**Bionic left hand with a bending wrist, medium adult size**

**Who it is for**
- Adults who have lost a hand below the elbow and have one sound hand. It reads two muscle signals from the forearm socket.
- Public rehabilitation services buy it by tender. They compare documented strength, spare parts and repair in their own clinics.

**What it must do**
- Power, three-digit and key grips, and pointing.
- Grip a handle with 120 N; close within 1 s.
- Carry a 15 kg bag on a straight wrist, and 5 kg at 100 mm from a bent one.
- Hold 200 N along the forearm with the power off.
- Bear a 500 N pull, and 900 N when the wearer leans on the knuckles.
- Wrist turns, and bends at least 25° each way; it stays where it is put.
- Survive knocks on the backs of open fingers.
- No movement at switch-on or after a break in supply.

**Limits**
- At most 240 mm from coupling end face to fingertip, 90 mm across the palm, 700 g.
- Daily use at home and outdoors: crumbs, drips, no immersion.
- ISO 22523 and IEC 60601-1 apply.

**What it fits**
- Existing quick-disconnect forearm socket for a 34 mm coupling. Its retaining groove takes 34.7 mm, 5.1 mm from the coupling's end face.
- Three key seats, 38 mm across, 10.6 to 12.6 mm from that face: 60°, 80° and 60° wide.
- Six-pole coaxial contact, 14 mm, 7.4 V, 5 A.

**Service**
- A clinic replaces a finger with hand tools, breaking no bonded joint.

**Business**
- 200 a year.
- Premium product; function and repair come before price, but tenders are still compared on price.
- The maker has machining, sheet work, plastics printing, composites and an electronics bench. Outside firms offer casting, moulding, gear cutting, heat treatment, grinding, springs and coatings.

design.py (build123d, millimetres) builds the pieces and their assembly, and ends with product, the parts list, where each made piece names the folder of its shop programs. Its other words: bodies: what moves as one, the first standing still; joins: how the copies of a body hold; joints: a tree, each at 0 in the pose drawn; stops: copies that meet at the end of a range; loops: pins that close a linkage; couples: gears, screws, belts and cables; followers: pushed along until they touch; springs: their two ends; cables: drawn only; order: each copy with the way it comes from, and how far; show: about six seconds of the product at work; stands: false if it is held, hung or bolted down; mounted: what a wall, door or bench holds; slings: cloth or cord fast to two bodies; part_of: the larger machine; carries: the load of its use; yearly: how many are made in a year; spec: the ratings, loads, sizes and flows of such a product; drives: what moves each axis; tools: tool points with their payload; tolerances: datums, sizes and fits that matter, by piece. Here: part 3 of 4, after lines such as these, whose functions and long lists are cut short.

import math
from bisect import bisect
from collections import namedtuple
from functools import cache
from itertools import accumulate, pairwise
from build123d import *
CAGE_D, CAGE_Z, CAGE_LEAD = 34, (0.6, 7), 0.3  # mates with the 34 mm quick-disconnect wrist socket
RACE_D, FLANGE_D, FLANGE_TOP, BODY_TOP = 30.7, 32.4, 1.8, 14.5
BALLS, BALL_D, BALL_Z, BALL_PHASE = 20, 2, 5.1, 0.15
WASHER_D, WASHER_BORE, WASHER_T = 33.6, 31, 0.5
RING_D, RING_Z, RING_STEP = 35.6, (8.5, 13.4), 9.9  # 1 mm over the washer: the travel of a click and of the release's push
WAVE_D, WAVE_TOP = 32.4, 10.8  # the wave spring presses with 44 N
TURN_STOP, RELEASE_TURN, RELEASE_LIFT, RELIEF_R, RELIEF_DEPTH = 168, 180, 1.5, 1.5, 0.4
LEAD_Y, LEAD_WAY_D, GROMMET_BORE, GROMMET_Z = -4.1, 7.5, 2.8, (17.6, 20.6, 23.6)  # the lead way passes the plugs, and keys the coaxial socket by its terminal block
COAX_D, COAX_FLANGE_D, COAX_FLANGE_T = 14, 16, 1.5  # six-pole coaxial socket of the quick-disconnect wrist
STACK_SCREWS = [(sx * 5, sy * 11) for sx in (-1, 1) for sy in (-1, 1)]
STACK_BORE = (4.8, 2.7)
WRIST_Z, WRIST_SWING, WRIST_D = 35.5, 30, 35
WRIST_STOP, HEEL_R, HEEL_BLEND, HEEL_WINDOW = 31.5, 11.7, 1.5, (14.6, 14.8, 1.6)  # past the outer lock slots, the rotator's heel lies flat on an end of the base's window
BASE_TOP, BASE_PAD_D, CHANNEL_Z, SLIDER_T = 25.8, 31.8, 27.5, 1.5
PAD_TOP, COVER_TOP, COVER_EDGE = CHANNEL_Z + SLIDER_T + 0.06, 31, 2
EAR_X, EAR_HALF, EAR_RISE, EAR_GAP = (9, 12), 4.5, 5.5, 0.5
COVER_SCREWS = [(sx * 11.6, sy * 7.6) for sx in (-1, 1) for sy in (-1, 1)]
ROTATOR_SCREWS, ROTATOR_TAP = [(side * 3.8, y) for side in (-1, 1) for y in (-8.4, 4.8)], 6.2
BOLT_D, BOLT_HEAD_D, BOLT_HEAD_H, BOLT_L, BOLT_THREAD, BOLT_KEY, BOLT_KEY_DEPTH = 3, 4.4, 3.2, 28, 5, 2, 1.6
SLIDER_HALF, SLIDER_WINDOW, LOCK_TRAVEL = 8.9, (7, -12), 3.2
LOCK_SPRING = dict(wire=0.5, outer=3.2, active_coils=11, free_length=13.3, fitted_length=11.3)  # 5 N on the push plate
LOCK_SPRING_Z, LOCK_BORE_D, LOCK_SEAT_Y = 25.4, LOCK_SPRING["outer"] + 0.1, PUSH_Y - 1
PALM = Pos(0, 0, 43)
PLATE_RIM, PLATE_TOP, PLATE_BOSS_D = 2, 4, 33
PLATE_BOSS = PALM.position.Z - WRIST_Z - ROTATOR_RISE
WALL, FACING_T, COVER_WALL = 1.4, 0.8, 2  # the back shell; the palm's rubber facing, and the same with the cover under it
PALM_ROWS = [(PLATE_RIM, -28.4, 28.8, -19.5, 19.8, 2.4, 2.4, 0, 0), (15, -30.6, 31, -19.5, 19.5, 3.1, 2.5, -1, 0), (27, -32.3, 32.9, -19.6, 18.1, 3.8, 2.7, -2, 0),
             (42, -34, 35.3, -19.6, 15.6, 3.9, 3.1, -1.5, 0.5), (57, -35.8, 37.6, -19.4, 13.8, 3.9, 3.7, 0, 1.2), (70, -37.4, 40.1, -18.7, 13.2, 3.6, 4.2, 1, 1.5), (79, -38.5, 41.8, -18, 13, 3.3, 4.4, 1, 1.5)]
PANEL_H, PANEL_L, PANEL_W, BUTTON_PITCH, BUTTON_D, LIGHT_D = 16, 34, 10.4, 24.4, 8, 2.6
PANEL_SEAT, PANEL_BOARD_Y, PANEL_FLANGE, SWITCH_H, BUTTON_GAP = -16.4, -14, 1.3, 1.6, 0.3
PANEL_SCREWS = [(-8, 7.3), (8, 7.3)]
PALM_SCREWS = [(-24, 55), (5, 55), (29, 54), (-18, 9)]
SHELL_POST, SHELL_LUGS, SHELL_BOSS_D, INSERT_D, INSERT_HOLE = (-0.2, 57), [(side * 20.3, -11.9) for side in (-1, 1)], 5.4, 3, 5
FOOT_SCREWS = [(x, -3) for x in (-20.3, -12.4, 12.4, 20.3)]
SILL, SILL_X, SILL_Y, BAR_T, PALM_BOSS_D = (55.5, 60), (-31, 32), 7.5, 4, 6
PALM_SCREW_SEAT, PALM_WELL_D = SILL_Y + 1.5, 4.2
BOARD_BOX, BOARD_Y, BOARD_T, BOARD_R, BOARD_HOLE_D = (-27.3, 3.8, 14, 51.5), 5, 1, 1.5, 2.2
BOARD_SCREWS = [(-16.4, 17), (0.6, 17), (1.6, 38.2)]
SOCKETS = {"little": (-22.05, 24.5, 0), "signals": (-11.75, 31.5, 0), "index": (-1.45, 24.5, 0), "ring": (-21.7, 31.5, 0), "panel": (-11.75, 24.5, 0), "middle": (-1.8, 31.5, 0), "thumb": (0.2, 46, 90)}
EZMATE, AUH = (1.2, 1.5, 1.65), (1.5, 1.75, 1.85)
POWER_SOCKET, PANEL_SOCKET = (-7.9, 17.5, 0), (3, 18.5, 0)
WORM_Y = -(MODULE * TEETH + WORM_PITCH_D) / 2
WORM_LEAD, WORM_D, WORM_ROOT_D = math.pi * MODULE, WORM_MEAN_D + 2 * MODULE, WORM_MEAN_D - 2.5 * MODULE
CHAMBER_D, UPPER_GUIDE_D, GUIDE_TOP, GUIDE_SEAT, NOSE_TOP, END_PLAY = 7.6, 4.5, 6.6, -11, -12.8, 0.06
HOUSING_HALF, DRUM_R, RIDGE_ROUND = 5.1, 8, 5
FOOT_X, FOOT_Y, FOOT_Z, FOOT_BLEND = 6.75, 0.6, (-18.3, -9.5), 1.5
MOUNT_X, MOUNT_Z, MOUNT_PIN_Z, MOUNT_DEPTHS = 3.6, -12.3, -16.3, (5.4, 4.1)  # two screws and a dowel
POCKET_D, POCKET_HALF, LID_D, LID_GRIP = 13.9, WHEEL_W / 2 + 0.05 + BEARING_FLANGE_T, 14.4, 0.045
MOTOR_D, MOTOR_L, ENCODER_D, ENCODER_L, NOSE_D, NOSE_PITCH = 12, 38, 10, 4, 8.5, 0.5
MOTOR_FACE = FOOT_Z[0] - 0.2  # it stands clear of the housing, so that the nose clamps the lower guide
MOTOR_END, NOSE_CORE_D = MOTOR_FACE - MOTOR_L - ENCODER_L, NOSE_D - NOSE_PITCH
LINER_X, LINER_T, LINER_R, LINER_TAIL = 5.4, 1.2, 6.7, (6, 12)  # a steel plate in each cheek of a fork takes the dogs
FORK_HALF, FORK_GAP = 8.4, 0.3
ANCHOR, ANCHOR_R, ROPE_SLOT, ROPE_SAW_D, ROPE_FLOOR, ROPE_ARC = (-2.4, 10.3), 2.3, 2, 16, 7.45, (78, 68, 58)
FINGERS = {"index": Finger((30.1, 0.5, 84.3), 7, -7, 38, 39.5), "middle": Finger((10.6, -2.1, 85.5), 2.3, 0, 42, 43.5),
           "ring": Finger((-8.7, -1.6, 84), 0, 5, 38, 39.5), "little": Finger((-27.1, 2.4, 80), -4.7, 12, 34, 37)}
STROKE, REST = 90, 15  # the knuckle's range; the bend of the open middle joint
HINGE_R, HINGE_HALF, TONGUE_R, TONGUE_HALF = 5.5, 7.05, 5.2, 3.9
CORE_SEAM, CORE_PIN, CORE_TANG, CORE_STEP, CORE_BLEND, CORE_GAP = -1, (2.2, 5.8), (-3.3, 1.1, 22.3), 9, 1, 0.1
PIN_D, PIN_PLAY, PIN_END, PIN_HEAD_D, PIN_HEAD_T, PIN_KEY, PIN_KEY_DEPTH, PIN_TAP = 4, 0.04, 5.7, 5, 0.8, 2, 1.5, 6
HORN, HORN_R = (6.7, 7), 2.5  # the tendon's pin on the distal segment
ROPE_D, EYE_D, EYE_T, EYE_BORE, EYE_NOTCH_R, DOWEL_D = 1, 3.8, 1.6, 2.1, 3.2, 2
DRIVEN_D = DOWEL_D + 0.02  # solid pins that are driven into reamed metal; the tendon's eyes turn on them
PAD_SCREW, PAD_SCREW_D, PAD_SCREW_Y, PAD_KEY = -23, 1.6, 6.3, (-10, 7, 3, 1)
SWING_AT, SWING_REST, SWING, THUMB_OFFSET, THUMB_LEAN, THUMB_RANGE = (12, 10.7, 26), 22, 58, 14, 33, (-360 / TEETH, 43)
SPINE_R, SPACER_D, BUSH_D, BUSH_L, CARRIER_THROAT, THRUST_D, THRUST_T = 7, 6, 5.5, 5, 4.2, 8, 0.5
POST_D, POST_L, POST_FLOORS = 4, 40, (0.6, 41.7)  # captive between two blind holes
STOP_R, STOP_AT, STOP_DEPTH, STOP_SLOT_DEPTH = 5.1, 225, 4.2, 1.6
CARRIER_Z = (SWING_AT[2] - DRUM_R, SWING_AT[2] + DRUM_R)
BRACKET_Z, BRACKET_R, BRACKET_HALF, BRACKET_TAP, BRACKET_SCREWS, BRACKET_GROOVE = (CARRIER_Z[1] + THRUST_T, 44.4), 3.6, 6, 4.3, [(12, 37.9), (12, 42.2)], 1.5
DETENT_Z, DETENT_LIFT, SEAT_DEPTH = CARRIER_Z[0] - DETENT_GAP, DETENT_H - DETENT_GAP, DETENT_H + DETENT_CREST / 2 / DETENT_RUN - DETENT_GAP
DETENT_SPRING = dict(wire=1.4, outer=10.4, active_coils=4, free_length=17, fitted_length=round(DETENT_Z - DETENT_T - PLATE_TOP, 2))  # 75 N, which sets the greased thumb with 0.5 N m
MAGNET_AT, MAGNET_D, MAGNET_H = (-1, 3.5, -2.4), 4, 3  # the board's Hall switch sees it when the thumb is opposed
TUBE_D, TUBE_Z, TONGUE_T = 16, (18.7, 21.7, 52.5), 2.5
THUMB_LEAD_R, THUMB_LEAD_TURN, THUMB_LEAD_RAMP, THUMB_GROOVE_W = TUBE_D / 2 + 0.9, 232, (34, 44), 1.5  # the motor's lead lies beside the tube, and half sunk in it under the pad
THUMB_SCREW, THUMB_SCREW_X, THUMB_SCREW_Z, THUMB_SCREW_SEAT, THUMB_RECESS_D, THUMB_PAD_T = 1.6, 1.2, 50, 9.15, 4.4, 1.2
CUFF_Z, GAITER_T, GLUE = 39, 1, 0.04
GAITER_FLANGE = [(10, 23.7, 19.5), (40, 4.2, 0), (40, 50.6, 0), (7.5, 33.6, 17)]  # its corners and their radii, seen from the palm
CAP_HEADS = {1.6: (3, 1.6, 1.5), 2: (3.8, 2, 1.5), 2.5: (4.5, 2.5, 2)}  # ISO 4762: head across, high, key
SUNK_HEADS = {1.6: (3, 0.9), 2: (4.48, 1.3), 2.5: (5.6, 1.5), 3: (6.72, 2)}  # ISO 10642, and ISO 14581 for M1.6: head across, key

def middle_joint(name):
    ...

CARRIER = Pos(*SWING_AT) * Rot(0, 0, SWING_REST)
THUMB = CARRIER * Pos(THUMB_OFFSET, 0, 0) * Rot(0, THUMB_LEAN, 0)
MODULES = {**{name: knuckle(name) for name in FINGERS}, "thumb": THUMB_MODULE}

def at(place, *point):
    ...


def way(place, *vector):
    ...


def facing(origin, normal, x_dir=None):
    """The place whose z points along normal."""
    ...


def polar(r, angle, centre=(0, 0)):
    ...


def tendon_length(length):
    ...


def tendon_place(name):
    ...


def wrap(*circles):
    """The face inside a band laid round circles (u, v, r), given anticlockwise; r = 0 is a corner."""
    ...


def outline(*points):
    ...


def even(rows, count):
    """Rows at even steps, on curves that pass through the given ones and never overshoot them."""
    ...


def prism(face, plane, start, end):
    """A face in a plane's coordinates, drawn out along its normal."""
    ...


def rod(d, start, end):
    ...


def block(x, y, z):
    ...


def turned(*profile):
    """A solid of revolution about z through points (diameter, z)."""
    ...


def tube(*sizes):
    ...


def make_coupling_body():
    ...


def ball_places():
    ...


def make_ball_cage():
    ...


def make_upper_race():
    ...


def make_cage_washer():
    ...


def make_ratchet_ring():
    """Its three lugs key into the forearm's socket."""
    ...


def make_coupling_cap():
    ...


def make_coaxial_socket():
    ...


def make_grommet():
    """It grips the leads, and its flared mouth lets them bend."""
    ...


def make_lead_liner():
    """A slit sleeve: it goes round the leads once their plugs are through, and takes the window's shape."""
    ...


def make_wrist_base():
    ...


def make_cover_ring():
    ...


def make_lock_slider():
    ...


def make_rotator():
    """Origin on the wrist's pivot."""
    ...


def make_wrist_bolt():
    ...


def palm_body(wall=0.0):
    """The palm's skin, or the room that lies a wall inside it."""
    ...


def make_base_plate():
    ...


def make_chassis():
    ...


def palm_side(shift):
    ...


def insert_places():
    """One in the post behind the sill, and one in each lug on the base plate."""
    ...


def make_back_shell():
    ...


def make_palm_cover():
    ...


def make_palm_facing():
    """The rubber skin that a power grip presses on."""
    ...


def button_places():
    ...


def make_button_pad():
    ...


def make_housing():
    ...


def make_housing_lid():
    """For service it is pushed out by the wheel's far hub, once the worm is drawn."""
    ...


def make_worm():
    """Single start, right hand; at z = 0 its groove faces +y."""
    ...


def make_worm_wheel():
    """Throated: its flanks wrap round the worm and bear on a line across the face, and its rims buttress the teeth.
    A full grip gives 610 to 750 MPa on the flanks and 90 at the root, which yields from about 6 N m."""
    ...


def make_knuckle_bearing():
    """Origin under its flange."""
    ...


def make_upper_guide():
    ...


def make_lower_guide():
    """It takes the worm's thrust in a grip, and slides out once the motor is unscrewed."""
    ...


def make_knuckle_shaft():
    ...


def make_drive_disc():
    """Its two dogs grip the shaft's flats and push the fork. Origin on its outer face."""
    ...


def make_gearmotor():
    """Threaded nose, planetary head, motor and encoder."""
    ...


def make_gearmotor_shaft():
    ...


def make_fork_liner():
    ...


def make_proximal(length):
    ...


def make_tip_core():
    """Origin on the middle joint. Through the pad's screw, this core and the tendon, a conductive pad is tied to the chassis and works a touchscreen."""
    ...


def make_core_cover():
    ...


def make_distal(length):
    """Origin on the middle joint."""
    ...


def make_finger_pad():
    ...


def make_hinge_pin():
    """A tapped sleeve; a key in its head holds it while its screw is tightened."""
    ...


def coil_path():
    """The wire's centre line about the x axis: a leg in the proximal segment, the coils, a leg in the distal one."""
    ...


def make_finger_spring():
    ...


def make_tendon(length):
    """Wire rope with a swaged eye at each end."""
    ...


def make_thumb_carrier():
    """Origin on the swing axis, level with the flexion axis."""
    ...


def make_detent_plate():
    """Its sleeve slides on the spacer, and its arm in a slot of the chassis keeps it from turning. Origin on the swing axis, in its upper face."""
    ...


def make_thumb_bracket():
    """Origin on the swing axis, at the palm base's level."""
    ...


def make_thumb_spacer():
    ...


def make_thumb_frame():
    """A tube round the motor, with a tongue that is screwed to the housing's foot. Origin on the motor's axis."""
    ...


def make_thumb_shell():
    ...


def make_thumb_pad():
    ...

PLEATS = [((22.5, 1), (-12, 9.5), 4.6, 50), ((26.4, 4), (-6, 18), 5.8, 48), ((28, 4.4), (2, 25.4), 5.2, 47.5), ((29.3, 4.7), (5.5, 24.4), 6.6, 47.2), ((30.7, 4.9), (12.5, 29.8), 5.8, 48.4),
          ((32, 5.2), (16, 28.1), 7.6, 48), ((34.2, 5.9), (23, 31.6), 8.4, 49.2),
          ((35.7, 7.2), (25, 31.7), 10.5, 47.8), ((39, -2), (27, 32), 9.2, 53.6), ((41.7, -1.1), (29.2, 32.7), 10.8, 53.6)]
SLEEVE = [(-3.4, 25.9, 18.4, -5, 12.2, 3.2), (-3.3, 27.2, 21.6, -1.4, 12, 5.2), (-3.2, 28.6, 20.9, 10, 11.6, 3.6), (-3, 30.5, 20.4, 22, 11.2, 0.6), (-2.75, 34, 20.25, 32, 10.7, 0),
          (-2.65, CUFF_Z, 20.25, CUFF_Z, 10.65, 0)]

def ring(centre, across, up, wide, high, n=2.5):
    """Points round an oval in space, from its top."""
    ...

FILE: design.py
def gaiter_rings(wall):
    """The folds and the sleeve's sections, set in square to the skin so that steep flanks keep their wall."""
    rings = [ring(((a[0] + b[0]) / 2, (a[1] + b[1]) / 2, (low + high) / 2), Vector(*b) - Vector(*a), (0, 0, 1), math.dist(a, b) / 2, (high - low) / 2) for a, b, low, high in PLEATS]
    for x0, z0, x1, z1, half, lean in even(SLEEVE, 18):
        inner, outer = Vector(at(THUMB, x0, 0, z0)), Vector(at(THUMB, x1, lean, z1))
        rings.append(ring((inner + outer) / 2, way(THUMB, 0, 1, 0), inner - outer, half, (inner - outer).length / 2))
    bands = [[q - p for p, q in zip(*pair)] for pair in pairwise(rings)]
    inside = []
    for points, before, after in zip(rings, bands[:1] + bands, bands + bands[-1:]):
        normals = [[band[k].cross(points[k - 1] - points[k + 1 - len(points)]).normalized() for band in (before, after)] for k in range(len(points))]
        inside.append([p + (a + b) * wall / (1 + a.dot(b)) for p, (a, b) in zip(points, normals)])
    return inside


@cache
def gaiter_body(wall):
    """The gaiter's outside, or the room inside it, which runs on past the cuff."""
    *rings, cuff = gaiter_rings(wall)
    rings.append([p + Vector(way(THUMB, 0, 0, wall / 2)) for p in cuff])
    edges = [Edge.make_spline(points, periodic=True, parameters=list(range(len(points) + 1))) for points in rings]
    pleats = [Face.make_surface_from_curves(a, b) for a, b in pairwise(edges[:len(PLEATS) + 1])]
    return Solid(Shell([Face.make_surface(Wire([edges[0]])), *pleats, *Shell.make_loft([Wire([e]) for e in edges[len(PLEATS):]]).faces(), Face.make_surface(Wire([edges[-1]]))])).fix()


GAITER_LIP = COVER_WALL + GLUE + GAITER_T


def gaiter_face():
    """The gaiter's outside, with the flange that is bonded behind the palm cover all round its opening."""
    with BuildPart() as part:
        extrude(Plane.XZ * wrap(*GAITER_FLANGE), 30, dir=(0, 1, 0))
        add(palm_body(COVER_WALL + GLUE), mode=Mode.INTERSECT)
        add(palm_side(0.3), mode=Mode.INTERSECT)
        add(gaiter_body(0))
    return part.part


def make_gaiter():
    with BuildPart() as part:
        add(gaiter_face())
        add(gaiter_body(GAITER_T), mode=Mode.SUBTRACT)
        add(palm_body(GAITER_LIP), mode=Mode.SUBTRACT)
    return part.part


# ================================================================ boards
def board(box, holes):
    x0, x1, y0, y1 = box
    with BuildPart() as part:
        with BuildSketch():
            with Locations(((x0 + x1) / 2, (y0 + y1) / 2)):
                RectangleRounded(x1 - x0, y1 - y0, BOARD_R)
            with Locations(holes):
                Circle(BOARD_HOLE_D / 2, mode=Mode.SUBTRACT)
        extrude(amount=BOARD_T)
    return part.part


# Both boards lie in the palm's x and z, and their tops face the palm: a board's x is the palm's -x.
MAIN_BOARD = facing((0, BOARD_Y, 0), (0, 1, 0), (-1, 0, 0))
PANEL_BOARD = facing((0, PANEL_BOARD_Y, 0), (0, 1, 0), (-1, 0, 0))
PANEL_BOX = (-17.5, 17.5, 4.4, 22.6)

def make_main_board():
    x0, x1, z0, z1 = BOARD_BOX
    return board((-x1, -x0, z0, z1), [(-x, z) for x, z in BOARD_SCREWS])


def make_panel_board():
    return board(PANEL_BOX, PANEL_SCREWS)


# ================================================================ standard parts
def socket_recess(key, z, depth):
    return prism(outline(*[polar(key / math.sqrt(3), 60 * k) for k in range(6)]), Plane.XY, z - depth, z)


def shank(d, length):
    return [(d, 0.12 * d - length), (0.76 * d, -length), (0, -length)]


def make_cap_screw(d, length):
    head, high, key = CAP_HEADS[d]
    return turned((0, high), (head - 0.3, high), (head, 0.9 * high), (head, 0), (d, 0), *shank(d, length)) - socket_recess(key, high, 0.55 * high)


def make_sunk_screw(d, length):
    head, key = SUNK_HEADS[d]
    return turned((0, 0), (head, 0), (d, (d - head) / 2), *shank(d, length)) - socket_recess(key, 0, 0.45 * d)


def make_tapping_screw(d, length, head, high):
    return turned((0, high), (0.65 * head, high), (head, 0.5 * high), (head, 0), (d, 0), (d, 0.8 * d - length), (0.2 * d, -length), (0, -length)) - socket_recess(0.7 * d, high, 0.6 * high)


def make_dowel(d, length):
    return turned((0, 0), (0.8 * d, 0), (d, 0.1 * d), (d, length - 0.1 * d), (0.8 * d, length), (0, length))


def make_lock_nut():
    with BuildPart() as part:
        with BuildSketch():
            RegularPolygon(5.5 / 2, 6, major_radius=False, rotation=30)
        extrude(amount=2.4)
        add(turned((0, 2.4), (5.2, 2.4), (5.2, 3.4), (4.4, 4), (0, 4)))
        Hole(BOLT_D / 2)
    return part.part


def make_coil(sizes):
    return tube(sizes["outer"], sizes["outer"] - 2 * sizes["wire"], 0, sizes["fitted_length"])


def make_socket(pins, series=EZMATE):
    """Low board socket; its plug goes in from above and the wires leave toward -y."""
    pitch, beyond, high = series
    w = pitch * (pins - 1) / 2 + beyond
    return block((-w, w), (-2.4, 2.1), (0, high - 0.15)) - block((0.5 - w, w - 0.5), (-1.9, 1.5), (0.3, 2)) - block((1 - w, w - 1), (-3, 0), (0.3, 2))


def make_plug(pins, series=EZMATE):
    pitch, beyond, high = series
    w = pitch * (pins - 1) / 2 + beyond - 0.49
    return block((-w, w), (-1.9, 1.5), (0.3, high)) + block((0.56 - w, w - 0.56), (-2.4, 0), (0.3, high))


def make_switch():
    return block((-1.5, 1.5), (-1.25, 1.25), (0, 1.2)) + rod(1.5, (0, 0, 1), (0, 0, SWITCH_H))


def socket_place(board_place, x, z, turn):
    return board_place * Pos(-x, z, BOARD_T) * Rot(0, 0, -turn)


# ================================================================ assembly
UP, DOWN, PALMWARD, BACKWARD = (0, 0, 1), (0, 0, -1), (0, 1, 0), (0, -1, 0)
WORM = Pos(0, WORM_Y, 0)
ACROSS = facing((0, 0, 0), (1, 0, 0), (0, -1, 0))  # z along the knuckle axis, x toward the worm
DIGITS = {name: PALM * place for name, place in MODULES.items()}
OUTPUTS = {**DIGITS, "thumb": DIGITS["thumb"] * Rot(THUMB_RANGE[0], 0, 0)}  # the thumb's wheel meets its lug when the thumb is wide open
KNUCKLES = {name: DIGITS[name] for name in FINGERS}
JOINTS = {name: PALM * middle_joint(name) for name in FINGERS}
TIPS = {name: JOINTS[name] * Pos(0, 0, f.distal) for name, f in FINGERS.items()}
SOCKET_PLACES = {**{name: socket_place(MAIN_BOARD, *spot) for name, spot in SOCKETS.items()}, "buttons": socket_place(PANEL_BOARD, *PANEL_SOCKET)}
PANEL_ENDS = ("panel", "buttons")
POWER_PLACE = socket_place(MAIN_BOARD, *POWER_SOCKET)
SWING_AXIS = PALM * Pos(*SWING_AT[:2], 0)
DETENT, DETENT_COIL = SWING_AXIS * Pos(0, 0, DETENT_Z), SWING_AXIS * Pos(0, 0, PLATE_TOP)
COILS = {name: j * Rot(REST, 0, 0) for name, j in JOINTS.items()}
LOCK_SPRING_AT = facing((0, LOCK_SEAT_Y, LOCK_SPRING_Z), PALMWARD)
SIDES = (-1, 1)


def side_of(place, side, x):
    return place * facing((side * x, 0, 0), (side, 0, 0), (0, -1, 0))


if __name__ == "__main__":
    housing, lid, worm, wheel, shaft, disc = make_housing(), make_housing_lid(), make_worm(), make_worm_wheel(), make_knuckle_shaft(), make_drive_disc()
    upper_guide, lower_guide, gearmotor, gearmotor_shaft = make_upper_guide(), make_lower_guide(), make_gearmotor(), make_gearmotor_shaft()
    tip_core, core_cover, driven_pin, anchor_pin = make_tip_core(), make_core_cover(), make_dowel(DRIVEN_D, 6), make_dowel(DRIVEN_D, 8)
    bearing, liner = make_knuckle_bearing(), make_fork_liner()
    proximal, distal, tendon = make_proximal(FINGERS["index"].proximal), make_distal(FINGERS["index"].distal), make_tendon(FINGERS["index"].proximal)
    pad, hinge_pin, finger_spring, pad_screw = make_finger_pad(), make_hinge_pin(), make_finger_spring(), make_cap_screw(PAD_SCREW_D, 8)
    sunk_m2, thumb_screw, sunk_m25, sunk_m3 = make_sunk_screw(2, 6), make_sunk_screw(THUMB_SCREW, 3), make_sunk_screw(2.5, 10), make_sunk_screw(3, 10)
    cap_m2x5, cap_m2x6, cap_m2x8, cap_m25, panel_screw = make_cap_screw(2, 5), make_cap_screw(2, 6), make_cap_screw(2, 8), make_cap_screw(2.5, 16), make_tapping_screw(2, 5, 3.6, 1.5)
    dowel, ball, insert, bush = make_dowel(DOWEL_D, 6), Solid.make_sphere(BALL_D / 2), tube(INSERT_D, 2, -4, 0), tube(BUSH_D + 0.04, POST_D + 0.04, 0, BUSH_L, 0.2)
    panel_socket, panel_plug, motor_socket, motor_plug, switch = make_socket(5, AUH), make_plug(5, AUH), make_socket(6), make_plug(6), make_switch()
    assembly = Compound(children=[
        Pos() * make_ball_cage(),  # Ball cage-1
        *[Pos(*p) * ball for p in ball_places()],  # Coupling ball
        Pos() * make_upper_race(),  # Upper race-1
        Pos(0, 0, CAGE_Z[1]) * make_cage_washer(),  # Cage washer-1
        Pos(0, 0, CAGE_Z[1] + WASHER_T) * tube(WAVE_D, RACE_D + 0.3, 0, WAVE_TOP - CAGE_Z[1] - WASHER_T),  # Wave spring-1
        Pos() * make_ratchet_ring(),  # Ratchet ring-1
        Pos() * make_coupling_body(),  # Coupling body-1
        Pos() * make_coaxial_socket(),  # Coaxial socket-1
        Pos() * make_coupling_cap(),  # Coupling cap-1
        Pos(0, LEAD_Y, 0) * make_grommet(),  # Grommet-1
        Pos() * make_wrist_base(),  # Wrist base-1
        *[Pos(x, y, CHANNEL_Z - STACK_BORE[1]) * cap_m25 for x, y in STACK_SCREWS],  # Stack screw
        Pos() * make_lock_slider(),  # Lock slider-1
        LOCK_SPRING_AT * make_coil(LOCK_SPRING),  # Lock spring-1
        Pos() * make_cover_ring(),  # Cover ring-1
        *[Pos(x, y, COVER_TOP) * sunk_m2 for x, y in COVER_SCREWS],  # Ring screw
        facing((-EAR_X[1], 0, WRIST_Z), (-1, 0, 0)) * make_wrist_bolt(),  # Wrist bolt-1
        facing((EAR_X[1], 0, WRIST_Z), (1, 0, 0), (0, 1, 0)) * make_lock_nut(),  # Wrist nut-1
        Pos(0, 0, WRIST_Z) * make_rotator(),  # Rotator-1
        PALM * make_base_plate(),  # Base plate-1
        *[PALM * Pos(x, y, PLATE_TOP) * sunk_m25 for x, y in ROTATOR_SCREWS],  # Rotator screw
        Pos() * make_lead_liner(),  # Lead liner-1
        PALM * make_chassis(),  # Chassis-1
        *[PALM * facing((x, y, -PLATE_BOSS * (abs(x) < PLATE_BOSS_D / 2)), DOWN) * sunk_m3 for x, y in FOOT_SCREWS],  # Chassis screw
        *[m * housing for m in DIGITS.values()],  # Knuckle housing
        *[side_of(m, 1, HOUSING_HALF) * lid for m in DIGITS.values()],  # Housing lid
        *[side_of(m, side, POCKET_HALF) * bearing for m in DIGITS.values() for side in SIDES],  # Knuckle bearing
        *[m * ACROSS * wheel for m in OUTPUTS.values()],  # Worm wheel
        *[m * ACROSS * shaft for m in OUTPUTS.values()],  # Knuckle shaft
        *[m * WORM * worm for m in DIGITS.values()],  # Worm
        *[m * WORM * upper_guide for m in DIGITS.values()],  # Upper guide
        *[m * WORM * lower_guide for m in DIGITS.values()],  # Lower guide
        *[m * WORM * gearmotor for m in DIGITS.values()],  # Gearmotor
        *[m * WORM * gearmotor_shaft for m in DIGITS.values()],  # Gearmotor shaft
        *[side_of(m, side, FORK_HALF) * disc for m in OUTPUTS.values() for side in SIDES],  # Drive disc
        *[side_of(m, side, FORK_HALF) * sunk_m2 for m in OUTPUTS.values() for side in SIDES],  # Disc screw
        *[m * facing((0, FOOT_Y - 3.6, MOUNT_PIN_Z), PALMWARD) * dowel for m in DIGITS.values()],  # Housing dowel
        *[m * facing((side * MOUNT_X, FOOT_Y + BAR_T, MOUNT_Z), PALMWARD) * cap_m2x8 for m in KNUCKLES.values() for side in SIDES],  # Finger screw
        *[KNUCKLES[name] * proximal for name in ("index", "ring")],  # Proximal segment
        KNUCKLES["middle"] * make_proximal(FINGERS["middle"].proximal),  # Long proximal segment-1
        KNUCKLES["little"] * make_proximal(FINGERS["little"].proximal),  # Short proximal segment-1
        *[m * Plane.YZ.offset(x).location * liner for m in KNUCKLES.values() for x in (-LINER_X - LINER_T, LINER_X)],  # Fork liner
        *[j * tip_core for j in JOINTS.values()],  # Tip core
        *[j * core_cover for j in JOINTS.values()],  # Core cover
        *[j * Pos(-3, *CORE_PIN) * ACROSS * driven_pin for j in JOINTS.values()],  # Cover pin
        *[JOINTS[name] * distal for name in ("index", "ring")],  # Distal segment
        JOINTS["middle"] * make_distal(FINGERS["middle"].distal),  # Long distal segment-1
        JOINTS["little"] * make_distal(FINGERS["little"].distal),  # Short distal segment-1
        *[PALM * tendon_place(name) * tendon for name in ("index", "ring")],  # Tendon
        PALM * tendon_place("middle") * make_tendon(FINGERS["middle"].proximal),  # Long tendon-1
        PALM * tendon_place("little") * make_tendon(FINGERS["little"].proximal),  # Short tendon-1
        *[m * Pos(-4, *ANCHOR) * ACROSS * anchor_pin for m in KNUCKLES.values()],  # Anchor pin
        *[j * Pos(-3, *HORN) * ACROSS * driven_pin for j in JOINTS.values()],  # Tendon pin
        *[side_of(j, 1, HINGE_HALF - PIN_HEAD_T) * hinge_pin for j in JOINTS.values()],  # Hinge pin
        *[side_of(j, -1, HINGE_HALF) * sunk_m2 for j in JOINTS.values()],  # Hinge screw
        *[place * finger_spring for place in COILS.values()],  # Finger spring
        *[t * pad for t in TIPS.values()],  # Finger pad
        *[t * facing((0, PAD_SCREW_Y, PAD_SCREW), PALMWARD) * pad_screw for t in TIPS.values()],  # Pad screw
        SWING_AXIS * Pos(0, 0, POST_FLOORS[1] - 0.5 - POST_L) * make_dowel(POST_D, POST_L),  # Thumb post-1
        SWING_AXIS * make_thumb_spacer(),  # Thumb spacer-1
        PALM * CARRIER * make_thumb_carrier(),  # Thumb carrier-1
        *[PALM * CARRIER * Pos(0, 0, z) * bush for z in (-DRUM_R, DRUM_R - BUSH_L)],  # Carrier bush
        PALM * CARRIER * Pos(*polar(STOP_R, STOP_AT), DRUM_R - STOP_DEPTH) * make_dowel(DOWEL_D + 0.01, 6),  # Stop pin-1
        PALM * CARRIER * facing(MAGNET_AT, PALMWARD) * rod(MAGNET_D, (0, 0, 0), (0, 0, MAGNET_H)),  # Thumb magnet-1
        SWING_AXIS * tube(THRUST_D, POST_D + 0.1, CARRIER_Z[1], BRACKET_Z[0]),  # Thrust washer-1
        SWING_AXIS * make_thumb_bracket(),  # Thumb bracket-1
        *[PALM * facing((x, 0, z), BACKWARD) * cap_m2x6 for x, z in BRACKET_SCREWS],  # Bracket screw
        DETENT * make_detent_plate(),  # Detent plate-1
        DETENT_COIL * make_coil(DETENT_SPRING),  # Detent spring-1
        PALM * THUMB * Pos(-WORM_Y, 0, 0) * make_thumb_frame(),  # Thumb frame-1
        *[DIGITS["thumb"] * facing((side * MOUNT_X, FOOT_Y + TONGUE_T, MOUNT_Z), PALMWARD) * sunk_m2 for side in SIDES],  # Frame screw
        PALM * THUMB * make_thumb_shell(),  # Thumb shell-1
        PALM * THUMB * make_thumb_pad(),  # Thumb pad-1
        *[PALM * THUMB * facing((THUMB_SCREW_X - WORM_Y, side * THUMB_SCREW_SEAT, THUMB_SCREW_Z), (0, side, 0)) * thumb_screw for side in SIDES],  # Thumb screw
        PALM * make_gaiter(),  # Gaiter-1
        PALM * make_back_shell(),  # Back shell-1
        *[PALM * place * insert for place in insert_places()],  # Shell insert
        PALM * insert_places()[0] * Pos(0, 0, SILL_Y) * make_sunk_screw(2, 10),  # Shell screw-1
        *[PALM * place * Pos(0, 0, PLATE_RIM) * sunk_m2 for place in insert_places()[1:]],  # Lug screw
        PALM * make_button_pad(),  # Button pad-1
        PALM * facing((0, PALM_ROWS[1][3], PANEL_H), PALMWARD) * rod(LIGHT_D, (0, 0, 0), (0, 0, 4)),  # Light pipe-1
        PALM * PANEL_BOARD * make_panel_board(),  # Panel board-1
        *[PALM * facing((x, PANEL_BOARD_Y, z), BACKWARD, (1, 0, 0)) * switch for x, z in button_places()],  # Button switch
        *[PALM * facing((x, PANEL_BOARD_Y + BOARD_T, z), PALMWARD) * panel_screw for x, z in PANEL_SCREWS],  # Panel screw
        PALM * MAIN_BOARD * make_main_board(),  # Main board-1
        *[PALM * facing((x, BOARD_Y + BOARD_T, z), PALMWARD) * cap_m2x5 for x, z in BOARD_SCREWS],  # Board screw
        PALM * SOCKET_PLACES["signals"] * make_socket(5),  # Lead socket-1
        PALM * SOCKET_PLACES["signals"] * make_plug(5),  # Lead plug-1
        *[PALM * SOCKET_PLACES[name] * panel_socket for name in PANEL_ENDS],  # Panel socket
        *[PALM * SOCKET_PLACES[name] * panel_plug for name in PANEL_ENDS],  # Panel plug
        *[PALM * SOCKET_PLACES[name] * motor_socket for name in DIGITS],  # Motor socket
        *[PALM * SOCKET_PLACES[name] * motor_plug for name in DIGITS],  # Motor plug
        PALM * POWER_PLACE * make_socket(4),  # Power socket-1
        PALM * POWER_PLACE * make_plug(4),  # Power plug-1
        PALM * make_palm_cover(),  # Palm cover-1
        PALM * make_palm_facing(),  # Palm facing-1
        *[PALM * facing((x, PALM_SCREW_SEAT, z), PALMWARD) * cap_m2x6 for x, z in PALM_SCREWS],  # Palm screw
    ])


# ================================================================ product
def copies(name, count):
    return [f"{name}-{k + 1}" for k in range(count)]


def one(name, digit):
    """A digit's copy of a piece that each digit has once."""
    return f"{name}-{list(DIGITS).index(digit) + 1}"


def both(name, digit):
    return [f"{name}-{2 * list(DIGITS).index(digit) + k}" for k in (1, 2)]


def sized(name, finger):
    """A finger's copy of a piece that comes in three lengths."""
    return {"index": f"{name}-1", "ring": f"{name}-2", "middle": f"Long {name.lower()}-1", "little": f"Short {name.lower()}-1"}[finger]


def made(name, material, finish, **more):
    return {name: {"folder": name.lower().replace(" ", "_"), "material": material, "finish": finish, **more}}


def thread(male, d, pitch, start, end):
    return {"male": male, "d": d, "pitch": pitch, "from": start, "to": end}


ALLOY, TOUGH, STAINLESS, BRONZE, NYLON = "aluminium 7075-T6", "alloy steel 42CrMo4", "stainless steel 303", "phosphor bronze", "PA12"
RACE_STEEL, BLADE_STEEL, ACETAL = "case-hardening steel 16MnCr5", "stainless steel 420", "acetal (POM)"
BLACK, SHELL_BLACK, ANODISED = "#1b1b1c paint", "#252526 paint", "#141415 anodised"
GEARMOTOR = "DC motor 12 mm, 6 V 4.8 W, 4.7 mN m/A, 3 ohm, with planetary head 38:1 and two-channel encoder"
LENGTHS = ("{}", "Long {}", "Short {}")

PIECES = {
    **made("Ball cage", TOUGH, "blackened steel"), **made("Upper race", TOUGH, "blackened steel"),
    **made("Cage washer", "stainless steel 304", "stainless steel"), **made("Ratchet ring", TOUGH, "blackened steel"),
    **made("Coupling body", RACE_STEEL, "blackened steel"), **made("Coupling cap", ALLOY, ANODISED), **made("Wrist base", ALLOY, ANODISED),
    **made("Cover ring", ALLOY, "aluminium"), **made("Lock slider", BLADE_STEEL, "chrome"), **made("Lock spring", "stainless steel 304", "stainless steel"), **made("Rotator", ALLOY, "aluminium"),
    **made("Wrist bolt", TOUGH, "blackened steel", threads=[thread(True, BOLT_D, 0.5, (0, 0, BOLT_THREAD - BOLT_L), (0, 0, -BOLT_L))]),
    **made("Base plate", ALLOY, "aluminium"), **made("Chassis", ALLOY, ANODISED), **made("Knuckle housing", ALLOY, "aluminium"), **made("Housing lid", ALLOY, "aluminium"),
    **made("Worm", RACE_STEEL, "steel"), **made("Worm wheel", BRONZE, "bronze"), **made("Upper guide", BRONZE, "bronze"), **made("Lower guide", BRONZE, "bronze"),
    **made("Knuckle shaft", TOUGH, "steel"), **made("Drive disc", BLADE_STEEL, "stainless steel"), **made("Fork liner", "stainless steel 304", "stainless steel"), **made("Hinge pin", STAINLESS, "blackened steel"),
    **{k: v for form in LENGTHS for name in ("proximal segment", "distal segment") for k, v in made(form.format(name).capitalize(), NYLON, BLACK).items()},
    **made("Tip core", ALLOY, ANODISED), **made("Core cover", ALLOY, ANODISED), **made("Finger spring", "stainless spring steel 301", "stainless steel", flexible=True), **made("Finger pad", "rubber NBR", "black rubber"),
    **made("Thumb spacer", ACETAL, "white plastic"), **made("Thumb carrier", ALLOY, "aluminium"), **made("Thumb bracket", ALLOY, "aluminium"), **made("Detent plate", BRONZE, "bronze"),
    **made("Detent spring", "spring steel", "steel"), **made("Thumb frame", ALLOY, "aluminium"), **made("Thumb shell", NYLON, BLACK), **made("Thumb pad", "rubber NBR", "black rubber"), **made("Gaiter", "rubber EPDM", "black rubber"),
    **made("Back shell", NYLON, SHELL_BLACK), **made("Palm cover", NYLON, "black plastic"), **made("Palm facing", "rubber NBR", "black rubber"), **made("Button pad", "silicone", "black rubber"),
    **made("Main board", "FR4", "green plastic"), **made("Panel board", "FR4", "green plastic"),
    "Gearmotor": {"bought": GEARMOTOR, "finish": "steel", "material": "steel", "grams": 27, "threads": [thread(True, NOSE_D, NOSE_PITCH, (0, 0, MOTOR_FACE), (0, 0, NOSE_TOP))]},
    "Gearmotor shaft": {"bought": GEARMOTOR, "finish": "steel", "material": "steel", "grams": 1},
    "Knuckle bearing": {"bought": "flanged plain bearing 7 x 8 x 2.5, PTFE on bronze mesh, 100 N/mm2", "finish": "bronze", "material": "phosphor bronze", "grams": 0.25},
    **{form.format("tendon").capitalize(): {"bought": f"wire rope 1 mm with two swaged eyes, {tendon_length(FINGERS[finger].proximal):.1f} between centres", "finish": "stainless steel", "material": "stainless steel", "grams": 0.4}
       for form, finger in zip(LENGTHS, ("index", "middle", "little"))},
    "Coaxial socket": {"bought": "six-pole coaxial socket for quick-disconnect wrists, 5 A", "finish": "black plastic", "material": "PBT", "grams": 5},
    "Wave spring": {"bought": "crest-to-crest wave spring 31 x 32.4, five turns of strip 0.4, free height 5.7, 18.5 N/mm", "finish": "steel", "material": "spring steel", "grams": 1.2},
    "Carrier bush": {"bought": "polymer plain bearing 4 x 5.5 x 5", "finish": "#d8c98a plastic", "material": "acetal (POM)", "grams": 0.1},
    "Panel screw": {"bought": "thread-forming screw for plastics 2 x 5", "finish": "stainless steel", "material": "stainless steel", "grams": 0.1, "threads": [thread(True, 2, -0.8, (0, 0, 0), (0, 0, -5))]},
    **{name: {"bought": f"hardened and ground oversize dowel pin {DRIVEN_D:g} x {length}", "finish": "steel", "material": "bearing steel 100Cr6", "grams": 0.025 * length}
       for name, length in (("Tendon pin", 6), ("Cover pin", 6), ("Anchor pin", 8))},
    "Stop pin": {"bought": "hardened dowel pin ISO 8734, 2 x 6", "finish": "steel", "material": "bearing steel 100Cr6", "grams": 0.15},
    "Thumb screw": {"bought": "countersunk screw ISO 14581, M1.6 x 3", "finish": "blackened steel", "material": "steel", "grams": 0.05, "threads": [thread(True, THUMB_SCREW, 0.35, (0, 0, -0.7), (0, 0, -3))]},
    "Thrust washer": {"bought": "polymer thrust washer 4 x 8 x 0.5", "finish": "#d8c98a plastic", "material": "acetal (POM)", "grams": 0.03},
    "Grommet": {"bought": "slit rubber grommet with a flared mouth, for a 7.5 mm bore, 6 long", "finish": "black rubber", "material": "rubber EPDM", "grams": 0.25},
    "Lead liner": {"bought": "slit polyamide sleeving 6.2 x 5.6, cut to length", "finish": "black plastic", "material": "PA6", "grams": 0.1},
    "Light pipe": {"bought": "light pipe 2.6 x 4", "finish": "grey plastic", "material": "PC", "grams": 0.03},
    "Button switch": {"bought": "tactile switch 3 x 2.5 x 1.6, 12 V 50 mA", "finish": "steel", "material": "PA6", "grams": 0.03},
    **{f"{use} {part}": {"bought": f"wire-to-board {part}, {pins} pins at {series[0]} mm, {amps} A a contact, keyed", "finish": finish, "material": "PA6", "grams": 0.1}
       for use, pins, series, amps in (("Motor", 6, EZMATE, 2.5), ("Lead", 5, EZMATE, 2.5), ("Power", 4, EZMATE, 2.5), ("Panel", 5, AUH, 2))
       for part, finish in (("socket", "black plastic"), ("plug", "white plastic"))},
    **{name: {"bought": part} for name, part in {
        "Coupling ball": "BALL 2", "Wrist nut": "ISO10511 M3", "Stack screw": "ISO4762 M2.5x16", "Rotator screw": "ISO10642 M2.5x10", "Chassis screw": "ISO10642 M3x10",
        "Ring screw": "ISO10642 M2x6", "Frame screw": "ISO10642 M2x6", "Lug screw": "ISO10642 M2x6", "Shell screw": "ISO10642 M2x10", "Bracket screw": "ISO4762 M2x6",
        "Board screw": "ISO4762 M2x5", "Shell insert": "INSERT M2x4", "Housing dowel": "ISO2338 2x6",
        "Thumb post": "ISO2338 4x40", "Thumb magnet": "MAGNET 4x3"}.items()},
    **{name: {"bought": part, "finish": "stainless steel"} for name, part in {"Pad screw": "ISO4762 M1.6x8", "Finger screw": "ISO4762 M2x8", "Palm screw": "ISO4762 M2x6", "Disc screw": "ISO10642 M2x6"}.items()},
    "Hinge screw": {"bought": "ISO10642 M2x6", "finish": "blackened steel"},
}


def module_case(d):
    return [one(name, d) for name in ("Knuckle housing", "Housing lid", "Upper guide", "Lower guide", "Gearmotor", "Housing dowel")] + both("Knuckle bearing", d)


def module_output(d):
    return [one("Worm wheel", d), one("Knuckle shaft", d), *both("Drive disc", d), *both("Disc screw", d)]


BODIES = {
    "socket": ["Ball cage-1", *copies("Coupling ball", BALLS), "Upper race-1", "Cage washer-1", "Wave spring-1"],
    "ratchet": ["Ratchet ring-1"],
    "coupling": ["Coupling body-1", "Coaxial socket-1", "Coupling cap-1", "Grommet-1", "Wrist base-1", *copies("Stack screw", 4), "Lock spring-1", "Cover ring-1", *copies("Ring screw", 4), "Wrist bolt-1", "Wrist nut-1"],
    "slider": ["Lock slider-1"],
    "palm": ["Rotator-1", "Base plate-1", *copies("Rotator screw", 4), "Lead liner-1", "Chassis-1", *copies("Chassis screw", 4), *(c for f in FINGERS for c in module_case(f)), *copies("Finger screw", 8), *copies("Anchor pin", 4),
             "Thumb post-1", "Thumb spacer-1", "Thrust washer-1", "Thumb bracket-1", *copies("Bracket screw", 2), "Detent spring-1", "Back shell-1", *copies("Shell insert", 3), "Shell screw-1", *copies("Lug screw", 2), "Button pad-1",
             "Light pipe-1", "Panel board-1", *copies("Button switch", 2), *copies("Panel screw", 2), "Main board-1", *copies("Board screw", 3), "Lead socket-1", "Lead plug-1",
             *copies("Panel socket", 2), *copies("Panel plug", 2), *copies("Motor socket", 5), *copies("Motor plug", 5), "Power socket-1", "Power plug-1", "Palm cover-1", "Palm facing-1", *copies("Palm screw", 4)],
    "detent": ["Detent plate-1"],
    "carrier": ["Thumb carrier-1", *copies("Carrier bush", 2), "Stop pin-1", "Thumb magnet-1", *module_output("thumb")],
    "thumb": [*module_case("thumb"), "Thumb frame-1", *copies("Frame screw", 2), "Thumb shell-1", "Thumb pad-1", *copies("Thumb screw", 2), "Gaiter-1"],
    **{f"{d} worm": [one("Worm", d), one("Gearmotor shaft", d)] for d in DIGITS},
    **{f"{f} wheel": module_output(f) for f in FINGERS},
    **{f"{f} proximal": [sized("Proximal segment", f), *both("Fork liner", f), one("Hinge pin", f), one("Hinge screw", f), one("Finger spring", f)] for f in FINGERS},
    **{f"{f} distal": [sized("Distal segment", f), *(one(name, f) for name in ("Tip core", "Core cover", "Cover pin", "Tendon pin", "Finger pad", "Pad screw"))] for f in FINGERS},
    **{f"{f} tendon": [sized("Tendon", f)] for f in FINGERS},
}


def hinge(name, on, moves, place, axis, **more):
    return {"name": name, "type": "hinge", "on": on, "moves": moves, "at": at(place, 0, 0, 0), "axis": way(place, *axis), **more}


CLOSING = (-1, 0, 0)
RING_PLAY = RING_Z[0] - CAGE_Z[1] - WASHER_T
AXES = [
    # the ratchet's greased notches are a detent: the hand is turned by the other hand, against 0.7 N m, and a greater twist slips it as far as a stop; at the release the wave spring lifts it
    hinge("rotation", "socket", "coupling", Pos(0, 0, BALL_Z), UP, type="turn-slide", range={"turn": [-TURN_STOP, TURN_STOP], "slide": [0, RELEASE_LIFT]}, after={"rotation.turn": RELEASE_TURN},
          holds_by=["Ratchet ring-1", "Coupling cap-1"]),
    {"name": "ratchet", "type": "slide", "on": "socket", "moves": "ratchet", "at": (0, 0, RING_STEP), "axis": UP, "range": [-RING_PLAY, 0]},
    {"name": "wrist lock", "type": "slide", "on": "coupling", "moves": "slider", "at": (0, 0, CHANNEL_Z), "axis": PALMWARD, "range": [0, LOCK_TRAVEL]},
    hinge("wrist", "coupling", "palm", Pos(0, 0, WRIST_Z), CLOSING, range=[-WRIST_STOP, WRIST_STOP], after={"wrist lock": LOCK_TRAVEL}, holds_by=["Lock slider-1", "Rotator-1"]),
    hinge("thumb swing", "palm", "carrier", PALM * CARRIER, UP, range=[0, SWING], holds_by=["Detent plate-1", "Thumb carrier-1"]),
    {"name": "detent", "type": "slide", "on": "palm", "moves": "detent", "at": at(DETENT, 0, 0, 0), "axis": DOWN, "range": [0, DETENT_LIFT]},
    # the thumb flexes in either seat; in the lateral one it ends on the index finger, so its whole range is given for the opposed one
    hinge("thumb", "carrier", "thumb", PALM * THUMB, (0, -1, 0), range=list(THUMB_RANGE), after={"thumb swing": SWING}),
    *(hinge(f"{d} worm", "thumb" if d == "thumb" else "palm", f"{d} worm", m * WORM, UP) for d, m in DIGITS.items()),
    *(hinge(f, "palm", f"{f} wheel", m, CLOSING, range=[0, STROKE]) for f, m in KNUCKLES.items()),
    *(hinge(f"{f} fold", f"{f} wheel", f"{f} proximal", m, CLOSING, range=[0, STROKE]) for f, m in KNUCKLES.items()),
    *(hinge(f"{f} tip", f"{f} proximal", f"{f} distal", j, CLOSING) for f, j in JOINTS.items()),
    *(hinge(f"{f} tendon", "palm", f"{f} tendon", PALM * tendon_place(f), CLOSING) for f in FINGERS),
]


def pin_in(name, host, count=1, kind="press"):
    return [[copy, host, kind] for copy in copies(name, count)]


MAIN_SOCKETS = [*copies("Motor socket", 5), "Lead socket-1", "Panel socket-1", "Power socket-1"]

# The motors' noses, and all screws in fingers, thumb and wrist, are set with medium threadlocker; the wrist's nut has a nylon ring.
# Gear cases are packed with a waterproof PTFE grease; the same goes on the fingers' discs, pins and springs, the thumb's detent and post, the wrist lock, the ratchet, the claws and the balls.
JOINS = [
    *([one(name, d), one("Knuckle housing", d), "press"] for d in DIGITS for name in ("Housing lid", "Upper guide", "Housing dowel")),
    *([ring, one(seat, d), "press"] for d in DIGITS for ring, seat in zip(both("Knuckle bearing", d), ("Knuckle housing", "Housing lid"))),
    *([one("Anchor pin", f), one("Knuckle housing", f), "press"] for f in FINGERS),
    *([one(pin, f), one(half, f), "press"] for f in FINGERS for pin in ("Tendon pin", "Cover pin") for half in ("Tip core", "Core cover")), *([one("Tip core", f), sized("Distal segment", f), "glue"] for f in FINGERS),
    *pin_in("Thumb post", "Thumb bracket-1"), *pin_in("Carrier bush", "Thumb carrier-1", 2), *pin_in("Stop pin", "Thumb carrier-1"), ["Thumb magnet-1", "Thumb carrier-1", "glue"],
    *pin_in("Grommet", "Coupling cap-1"), ["Lead liner-1", "Base plate-1", "glue"], *pin_in("Light pipe", "Button pad-1"),
    # the knurled inserts are melted in
    *pin_in("Shell insert", "Back shell-1", 3),
    *([liner, sized("Proximal segment", f), "glue"] for f in FINGERS for liner in both("Fork liner", f)),
    # the pads are keyed, bonded and screwed, and can be renewed; the gaiter is bonded at its cuff and all round its flange
    *([one("Finger pad", f), sized("Distal segment", f), "glue"] for f in FINGERS), ["Thumb pad-1", "Thumb shell-1", "glue"], ["Palm facing-1", "Palm cover-1", "glue"],
    ["Gaiter-1", "Thumb shell-1", "glue"], ["Gaiter-1", "Palm cover-1", "glue"],
    *pin_in("Button switch", "Panel board-1", 2, "solder"), *([socket, "Main board-1", "solder"] for socket in MAIN_SOCKETS), ["Panel socket-2", "Panel board-1", "solder"],
    # the plugs click into their sockets
    *([socket.replace("socket", "plug"), socket, "press"] for socket in (*MAIN_SOCKETS, "Panel socket-2")),
]

STOPS = [
    *({"joint": "rotation.turn", "at": side * TURN_STOP, "between": ["Coupling body-1", "Ball cage-1"]} for side in SIDES),
    *({"joint": "wrist", "at": side * WRIST_STOP, "between": ["Rotator-1", "Wrist base-1"]} for side in SIDES),
    {"joint": "wrist lock", "at": 0, "between": ["Lock slider-1", "Rotator-1"]}, {"joint": "wrist lock", "at": LOCK_TRAVEL, "between": ["Lock slider-1", "Wrist base-1"]},
    {"joint": "ratchet", "at": 0, "between": ["Ratchet ring-1", "Coupling cap-1"]}, {"joint": "ratchet", "at": -RING_PLAY, "between": ["Ratchet ring-1", "Cage washer-1"]},
    *({"joint": "thumb swing", "at": end, "between": ["Stop pin-1", "Thumb bracket-1"]} for end in (0, SWING)),
    *({"joint": f"{f} fold", "at": end, "between": [both("Fork liner", f)[0], both("Drive disc", f)[0]]} for f in FINGERS for end in (0, STROKE)),
    *({"joint": d, "at": end, "between": [one("Worm wheel", d), one("Knuckle housing", d)]} for d in DIGITS for end in ((0, STROKE) if d in FINGERS else THUMB_RANGE[:1])),
]

SPRINGS = [
    {"copy": "Wave spring-1", "from": ["socket", (0, 0, CAGE_Z[1] + WASHER_T)], "to": ["ratchet", (0, 0, WAVE_TOP)]},
    {"copy": "Lock spring-1", "from": ["slider", at(LOCK_SPRING_AT, 0, 0, 0)], "to": ["coupling", at(LOCK_SPRING_AT, 0, 0, LOCK_SPRING["fitted_length"])]},
    {"copy": "Detent spring-1", "from": ["palm", at(DETENT_COIL, 0, 0, 0)], "to": ["detent", at(DETENT_COIL, 0, 0, DETENT_SPRING["fitted_length"])]},
    *({"copy": one("Finger spring", f), "from": [f"{f} proximal", at(COILS[f], *coil_path()[0])], "to": [f"{f} distal", at(COILS[f], *coil_path()[2])]} for f in FINGERS),
]


def put(names, place=Pos(), direction=None, travel=20, **more):
    names = [names] if isinstance(names, str) else list(names)
    return {"put": names, **({"from": way(place, *direction), "travel": travel} if direction else {}), **more}


def group(name, *steps):
    return {"group": name, "steps": list(steps)}


RIGHT, LEFT = (1, 0, 0), (-1, 0, 0)


def module_steps(d):
    m, bearings = DIGITS[d], both("Knuckle bearing", d)
    return [put(one("Knuckle housing", d)), put(one("Upper guide", d), m, DOWN, 30), put(bearings[0], m, RIGHT), put(one("Worm wheel", d), m, RIGHT),
            group(f"{d} lid", put(one("Housing lid", d)), put(bearings[1], m, LEFT, 8)), put(f"@{d} lid", m, RIGHT, 10),
            put(one("Worm", d), m, DOWN, 28, lead=WORM_LEAD, at=at(m * WORM, 0, 0, 0)), put(one("Lower guide", d), m, DOWN), put([one("Gearmotor", d), one("Gearmotor shaft", d)], m, DOWN, 15)]


def axle_steps(d):
    return [put(one("Knuckle shaft", d), DIGITS[d], RIGHT), *(put(both(name, d)[k], DIGITS[d], (side, 0, 0), 10) for name in ("Drive disc", "Disc screw") for k, side in enumerate(SIDES))]


def finger_steps(f):
    m, j, rope = KNUCKLES[f], JOINTS[f], PALM * tendon_place(f)
    tip = group(f"{f} fingertip", put(one("Tip core", f)), *(put(one(name, f), j, LEFT, 8) for name in ("Core cover", "Cover pin")), put(sized("Distal segment", f), j, UP, 20),
                put(one("Finger pad", f), j, PALMWARD, 12), put(one("Pad screw", f), j, PALMWARD, 10), put(one("Finger spring", f), j, DOWN, 16))
    fork = group(f"{f} fork", put(sized("Proximal segment", f)), *(put(liner, path=[way(m, -side * LINER_X, 0, 0), way(m, 0, 0, -25)]) for liner, side in zip(both("Fork liner", f), SIDES)))
    return [*module_steps(f), put(one("Housing dowel", f), m, PALMWARD, 8), put(sized("Tendon", f), rope, UP, 10), put(one("Anchor pin", f), m, RIGHT, 12),
            fork, put(f"@{f} fork", rope * Rot(-4, 0, 0), UP, 60), *axle_steps(f),
            tip, put(f"@{f} fingertip", m, UP, 25), put(one("Hinge pin", f), j, RIGHT, 16), put(one("Hinge screw", f), j, LEFT, 10), put(one("Tendon pin", f), j, RIGHT, 12)]


THUMB_AXES = PALM * THUMB
ORDER = [
    put("Coupling body-1"),
    group("ball ring", put("Ball cage-1"), put(copies("Coupling ball", BALLS), direction=UP, travel=6)), put("@ball ring", direction=UP),
    *(put(name, direction=UP) for name in ("Upper race-1", "Cage washer-1", "Wave spring-1", "Ratchet ring-1", "Coaxial socket-1", "Coupling cap-1", "Grommet-1", "Wrist base-1", copies("Stack screw", 4))),
    put("Lock spring-1", direction=BACKWARD), put("Lock slider-1", path=[(0, -1.5, 0), (0, 0, 26)]), put("Cover ring-1", direction=UP), put(copies("Ring screw", 4), direction=UP),
    group("frame", put("Rotator-1"), put("Base plate-1", direction=UP), put(copies("Rotator screw", 4), direction=UP), put("Chassis-1", direction=UP),
          put(copies("Chassis screw", 4), direction=DOWN, travel=14)),
    put("@frame", direction=UP, aside={"Lock slider-1": (0, LOCK_TRAVEL, 0)}), put("Wrist bolt-1", direction=LEFT, travel=35), put("Wrist nut-1", direction=RIGHT, travel=10),
    put("Lead liner-1", direction=UP, travel=17),
    group("thumb drive", *module_steps("thumb"), put("Thumb frame-1", THUMB_AXES, UP, 55), put("Housing dowel-5", THUMB_AXES, LEFT, 10), put(copies("Frame screw", 2), THUMB_AXES, LEFT, 10),
          group("carrier", put("Thumb carrier-1"), put("Carrier bush-1", direction=DOWN, travel=8), put(["Carrier bush-2", "Stop pin-1"], direction=UP, travel=8),
                put("Thumb magnet-1", PALM * CARRIER, PALMWARD, 6)), put("@carrier", PALM * CARRIER, LEFT, 30), *axle_steps("thumb"), put("Thrust washer-1", direction=UP, travel=5),
          group("pivot", put("Thumb bracket-1"), put("Thumb post-1", direction=DOWN, travel=10)), put("@pivot", direction=UP, travel=40),
          *(put(name, direction=DOWN) for name in ("Detent plate-1", "Thumb spacer-1", "Detent spring-1"))),
    # the thumb goes on, and comes off, as one unit: its post drops into the base plate, and the bracket is pressed down on the spring and screwed
    put("@thumb drive", path=[(0, 0, PLATE_TOP), (0, 40, 0)]), put(copies("Bracket screw", 2), direction=BACKWARD, travel=10),
    *(step for f in FINGERS for step in (group(f"{f} finger", *finger_steps(f)), put(f"@{f} finger", KNUCKLES[f], BACKWARD, 30), put(both("Finger screw", f), KNUCKLES[f], PALMWARD, 12))),
    group("back", put("Back shell-1"), put("Shell insert-1", direction=PALMWARD, travel=8), put(copies("Shell insert", 3)[1:], direction=DOWN, travel=8), put("Button pad-1", direction=PALMWARD), put("Light pipe-1", direction=PALMWARD, travel=8),
          group("panel", put("Panel board-1"), put(copies("Button switch", 2), direction=BACKWARD, travel=5), put("Panel socket-2", direction=PALMWARD, travel=5), put("Panel plug-2", direction=PALMWARD, travel=5)),
          put("@panel", direction=PALMWARD), put(copies("Panel screw", 2), direction=PALMWARD, travel=10)),
    put("@back", direction=BACKWARD, travel=35), put("Shell screw-1", direction=PALMWARD, travel=14), put(copies("Lug screw", 2), direction=DOWN, travel=8),
    group("controller", put("Main board-1"), put(MAIN_SOCKETS, direction=PALMWARD, travel=5)), put("@controller", direction=PALMWARD),
    put(copies("Board screw", 3), direction=PALMWARD, travel=10), put([socket.replace("socket", "plug") for socket in MAIN_SOCKETS], direction=PALMWARD, travel=5),
    # cover, facing and gaiter are bonded on the bench; the gaiter is drawn over the thumb's frame, and the cover swings shut
    group("palm", put("Palm cover-1"), put("Palm facing-1", direction=PALMWARD), put("Gaiter-1", THUMB_AXES, UP, 60)),
    put("@palm", turn={"at": (42, 0, 0), "axis": UP, "angle": -25}, path=[(66, 12, 74)]), put(copies("Palm screw", 4), direction=PALMWARD, travel=15),
    group("thumb tip", put("Thumb shell-1"), put("Thumb pad-1", THUMB_AXES, (-1, 0, 1), 15)), put("@thumb tip", THUMB_AXES, UP, 90),
    *(put(screw, THUMB_AXES, (0, side, 0), 8) for screw, side in zip(copies("Thumb screw", 2), SIDES)),
]


def lead(d, finish, *runs):
    """A cable through runs of points: each run is a body, a place, and points in that place."""
    points = [(body, Vector(at(place, *p))) for body, place, *spots in runs for p in spots]
    near = [(points[max(k - 1, 0)][1], p, points[min(k + 1, len(points) - 1)][1]) for k, (_, p) in enumerate(points)]
    ways = [sum(((b - a) / (b - a).length ** 2 for a, b in ((p, q), (q, r)) if a != b), Vector()).normalized() for p, q, r in near]
    return {"d": d, "finish": finish, "through": [[body, tuple(p), tuple(w)] for (body, p), w in zip(points, ways)]}


def into(place):
    """The end of a lead at its plug."""
    return "palm", PALM * place, (0, -2.4, 1)


def wrist_lead(d, x, plug, *palm):
    """The grommet grips it above the socket's terminals. It slides freely through the rotator's liner, and a bow in the palm gives the 3 mm that the wrist takes."""
    return lead(d, "black plastic", ("coupling", Pos(x, LEAD_Y, 0), (0, 0, BODY_TOP + COAX_FLANGE_T + 1.5), (0, 0, GROMMET_Z[1])),
                ("palm", PALM * Pos(x, LEAD_Y, 0), (0, 0, -8), (0, 0, -2), (0, 0, 2.5)), ("palm", PALM, *palm), into(plug))


def motor_lead(f, *palm):
    """It leaves the encoder's end; the little finger's leaves its side."""
    start = (ENCODER_D / 2, WORM_Y, MOTOR_END + 1.5) if f == "little" else (0, WORM_Y, MOTOR_END)
    return lead(MOTOR_LEAD_D, "grey plastic", ("palm", KNUCKLES[f], start), ("palm", PALM, *palm), into(SOCKET_PLACES[f]))


LEAD_D, MOTOR_LEAD_D, POWER_D = 1.3, 1.4, 1.4  # five and six cores of AWG 30; four of AWG 28
# Supply: 7.4 V from the socket's battery, protection and switch, through the coaxial socket and the power lead (two cores a pole) to the main board's fuse of 5 A.
# Three DRV8833 drive ring and little finger, middle and index finger, and the thumb. One shunt limits each chip to 1.67 A, so the hand cannot take more than 5 A.
# All five digits close at once on 0.6 A in all; then one digit of each chip squeezes at a time (0.3 s) and is switched off, and the worms hold the grip.
# 3.3 V, 50 mA, and 150 in a beep: from the main board's regulator to the radio controller, five encoders, the Hall switch, the sounder and the panel board.
# Each motor: one H-bridge, and one lead with motor plus and minus, 3.3 V, ground and the encoder's two channels.
# Nothing moves at switch-on, or after a break in the supply: the drivers sleep until the controller wakes them, the worms hold, and the counts are read back from the flash that took them after every move.
# A digit is homed on its lug only while the user's signal opens it; if the supply broke during a move, it runs slowly until then.
# Signal lead: two muscle signals and two data lines from the coaxial socket. Panel lead: grip button, lock button and indicator. The lock button puts the drivers to sleep.
CABLES = [
    wrist_lead(POWER_D, -0.8, POWER_PLACE, (-0.2, -2.1, 6.1), (0.7, 1.9, 7.5), (0.7, 6.5, 6.7), (-1.6, 10.2, 6.6), (-6.4, 11.5, 9.4), (-8, 9.3, 12.9)),
    wrist_lead(LEAD_D, 0.8, SOCKET_PLACES["signals"], (1.3, -2.6, 6.3), (1.9, 2, 8.4), (1.6, 8.6, 7), (-2, 13.4, 6.2), (-8, 13.7, 8), (-11.8, 11, 12.5), (-13, 9.4, 17.4), (-12.8, 9.9, 24.5)),
    motor_lead("index", (20.9, -9.8, 20.9), (15, -8.6, 18.3), (7, -6.9, 15.6), (4.6, -2.7, 10.3), (4.6, 5.2, 9.6), (2.2, 9.4, 16.6)),
    motor_lead("middle", (6.1, -9.3, 20.3), (3.9, -5.4, 15.1), (2.8, -1, 12.5), (1.9, 6.5, 12.6), (0.4, 10.4, 17.1), (-0.9, 9.8, 23.9)),
    motor_lead("ring", (-7.6, -8.8, 18.8), (-4.5, -5.1, 14.5), (-2.9, 0.1, 12.1), (-6.3, 9.4, 13.8), (-12.9, 11.4, 16.2), (-19.9, 10.2, 23.7)),
    motor_lead("little", (-12.2, -9.6, 18.8), (-6.9, -5.4, 14.9), (-4.6, 0.4, 11.4), (-7.4, 5.4, 10.6), (-13.9, 7.7, 12.7), (-19.9, 8.3, 17)),
    lead(LEAD_D, "grey plastic", into(SOCKET_PLACES["buttons"]),
         ("palm", PALM, (2.6, -10.5, 14), (0.9, -3.3, 10.4), (-0.9, 2.8, 11.2), (-2.5, 6.8, 13.1), (-5.9, 9.3, 15.7), (-9.7, 9.2, 18.6)), into(SOCKET_PLACES["panel"])),
    # the thumb's lead turns in the tip, runs down beside the frame, makes a loop for the flexion and crosses the swing axis
    lead(MOTOR_LEAD_D, "grey plastic", ("thumb", THUMB_AXES * Pos(-WORM_Y, 0, 0) * Rot(0, 0, THUMB_LEAD_TURN), (-3.4, 0, -MOTOR_END), (-1.3, 0, 61.7), (1.9, 0, 62.5), (5.6, 0, 61), (7.9, 0, 56.4),
                                  (TUBE_D / 2, 0, 52), (TUBE_D / 2, 0, THUMB_LEAD_RAMP[1]), (THUMB_LEAD_R, 0, THUMB_LEAD_RAMP[0] + 1), (THUMB_LEAD_R, 0, 25), (THUMB_LEAD_R + 0.4, 0, 19)),
         ("carrier", PALM * CARRIER, (22.8, -9.2, 9), (15.8, -8.8, 8.6), (11.2, -4.4, 12), (6.1, 0, 16.9)), ("palm", PALM * CARRIER, (3, 0, 17.8), (-3, 0, 17.8)), into(SOCKET_PLACES["thumb"])),
]


def grip(index, middle, ring, little, thumb):
    return dict(zip(DIGITS, (index, middle, ring, little, thumb)))


OPEN = grip(0, 0, 0, 0, 0)
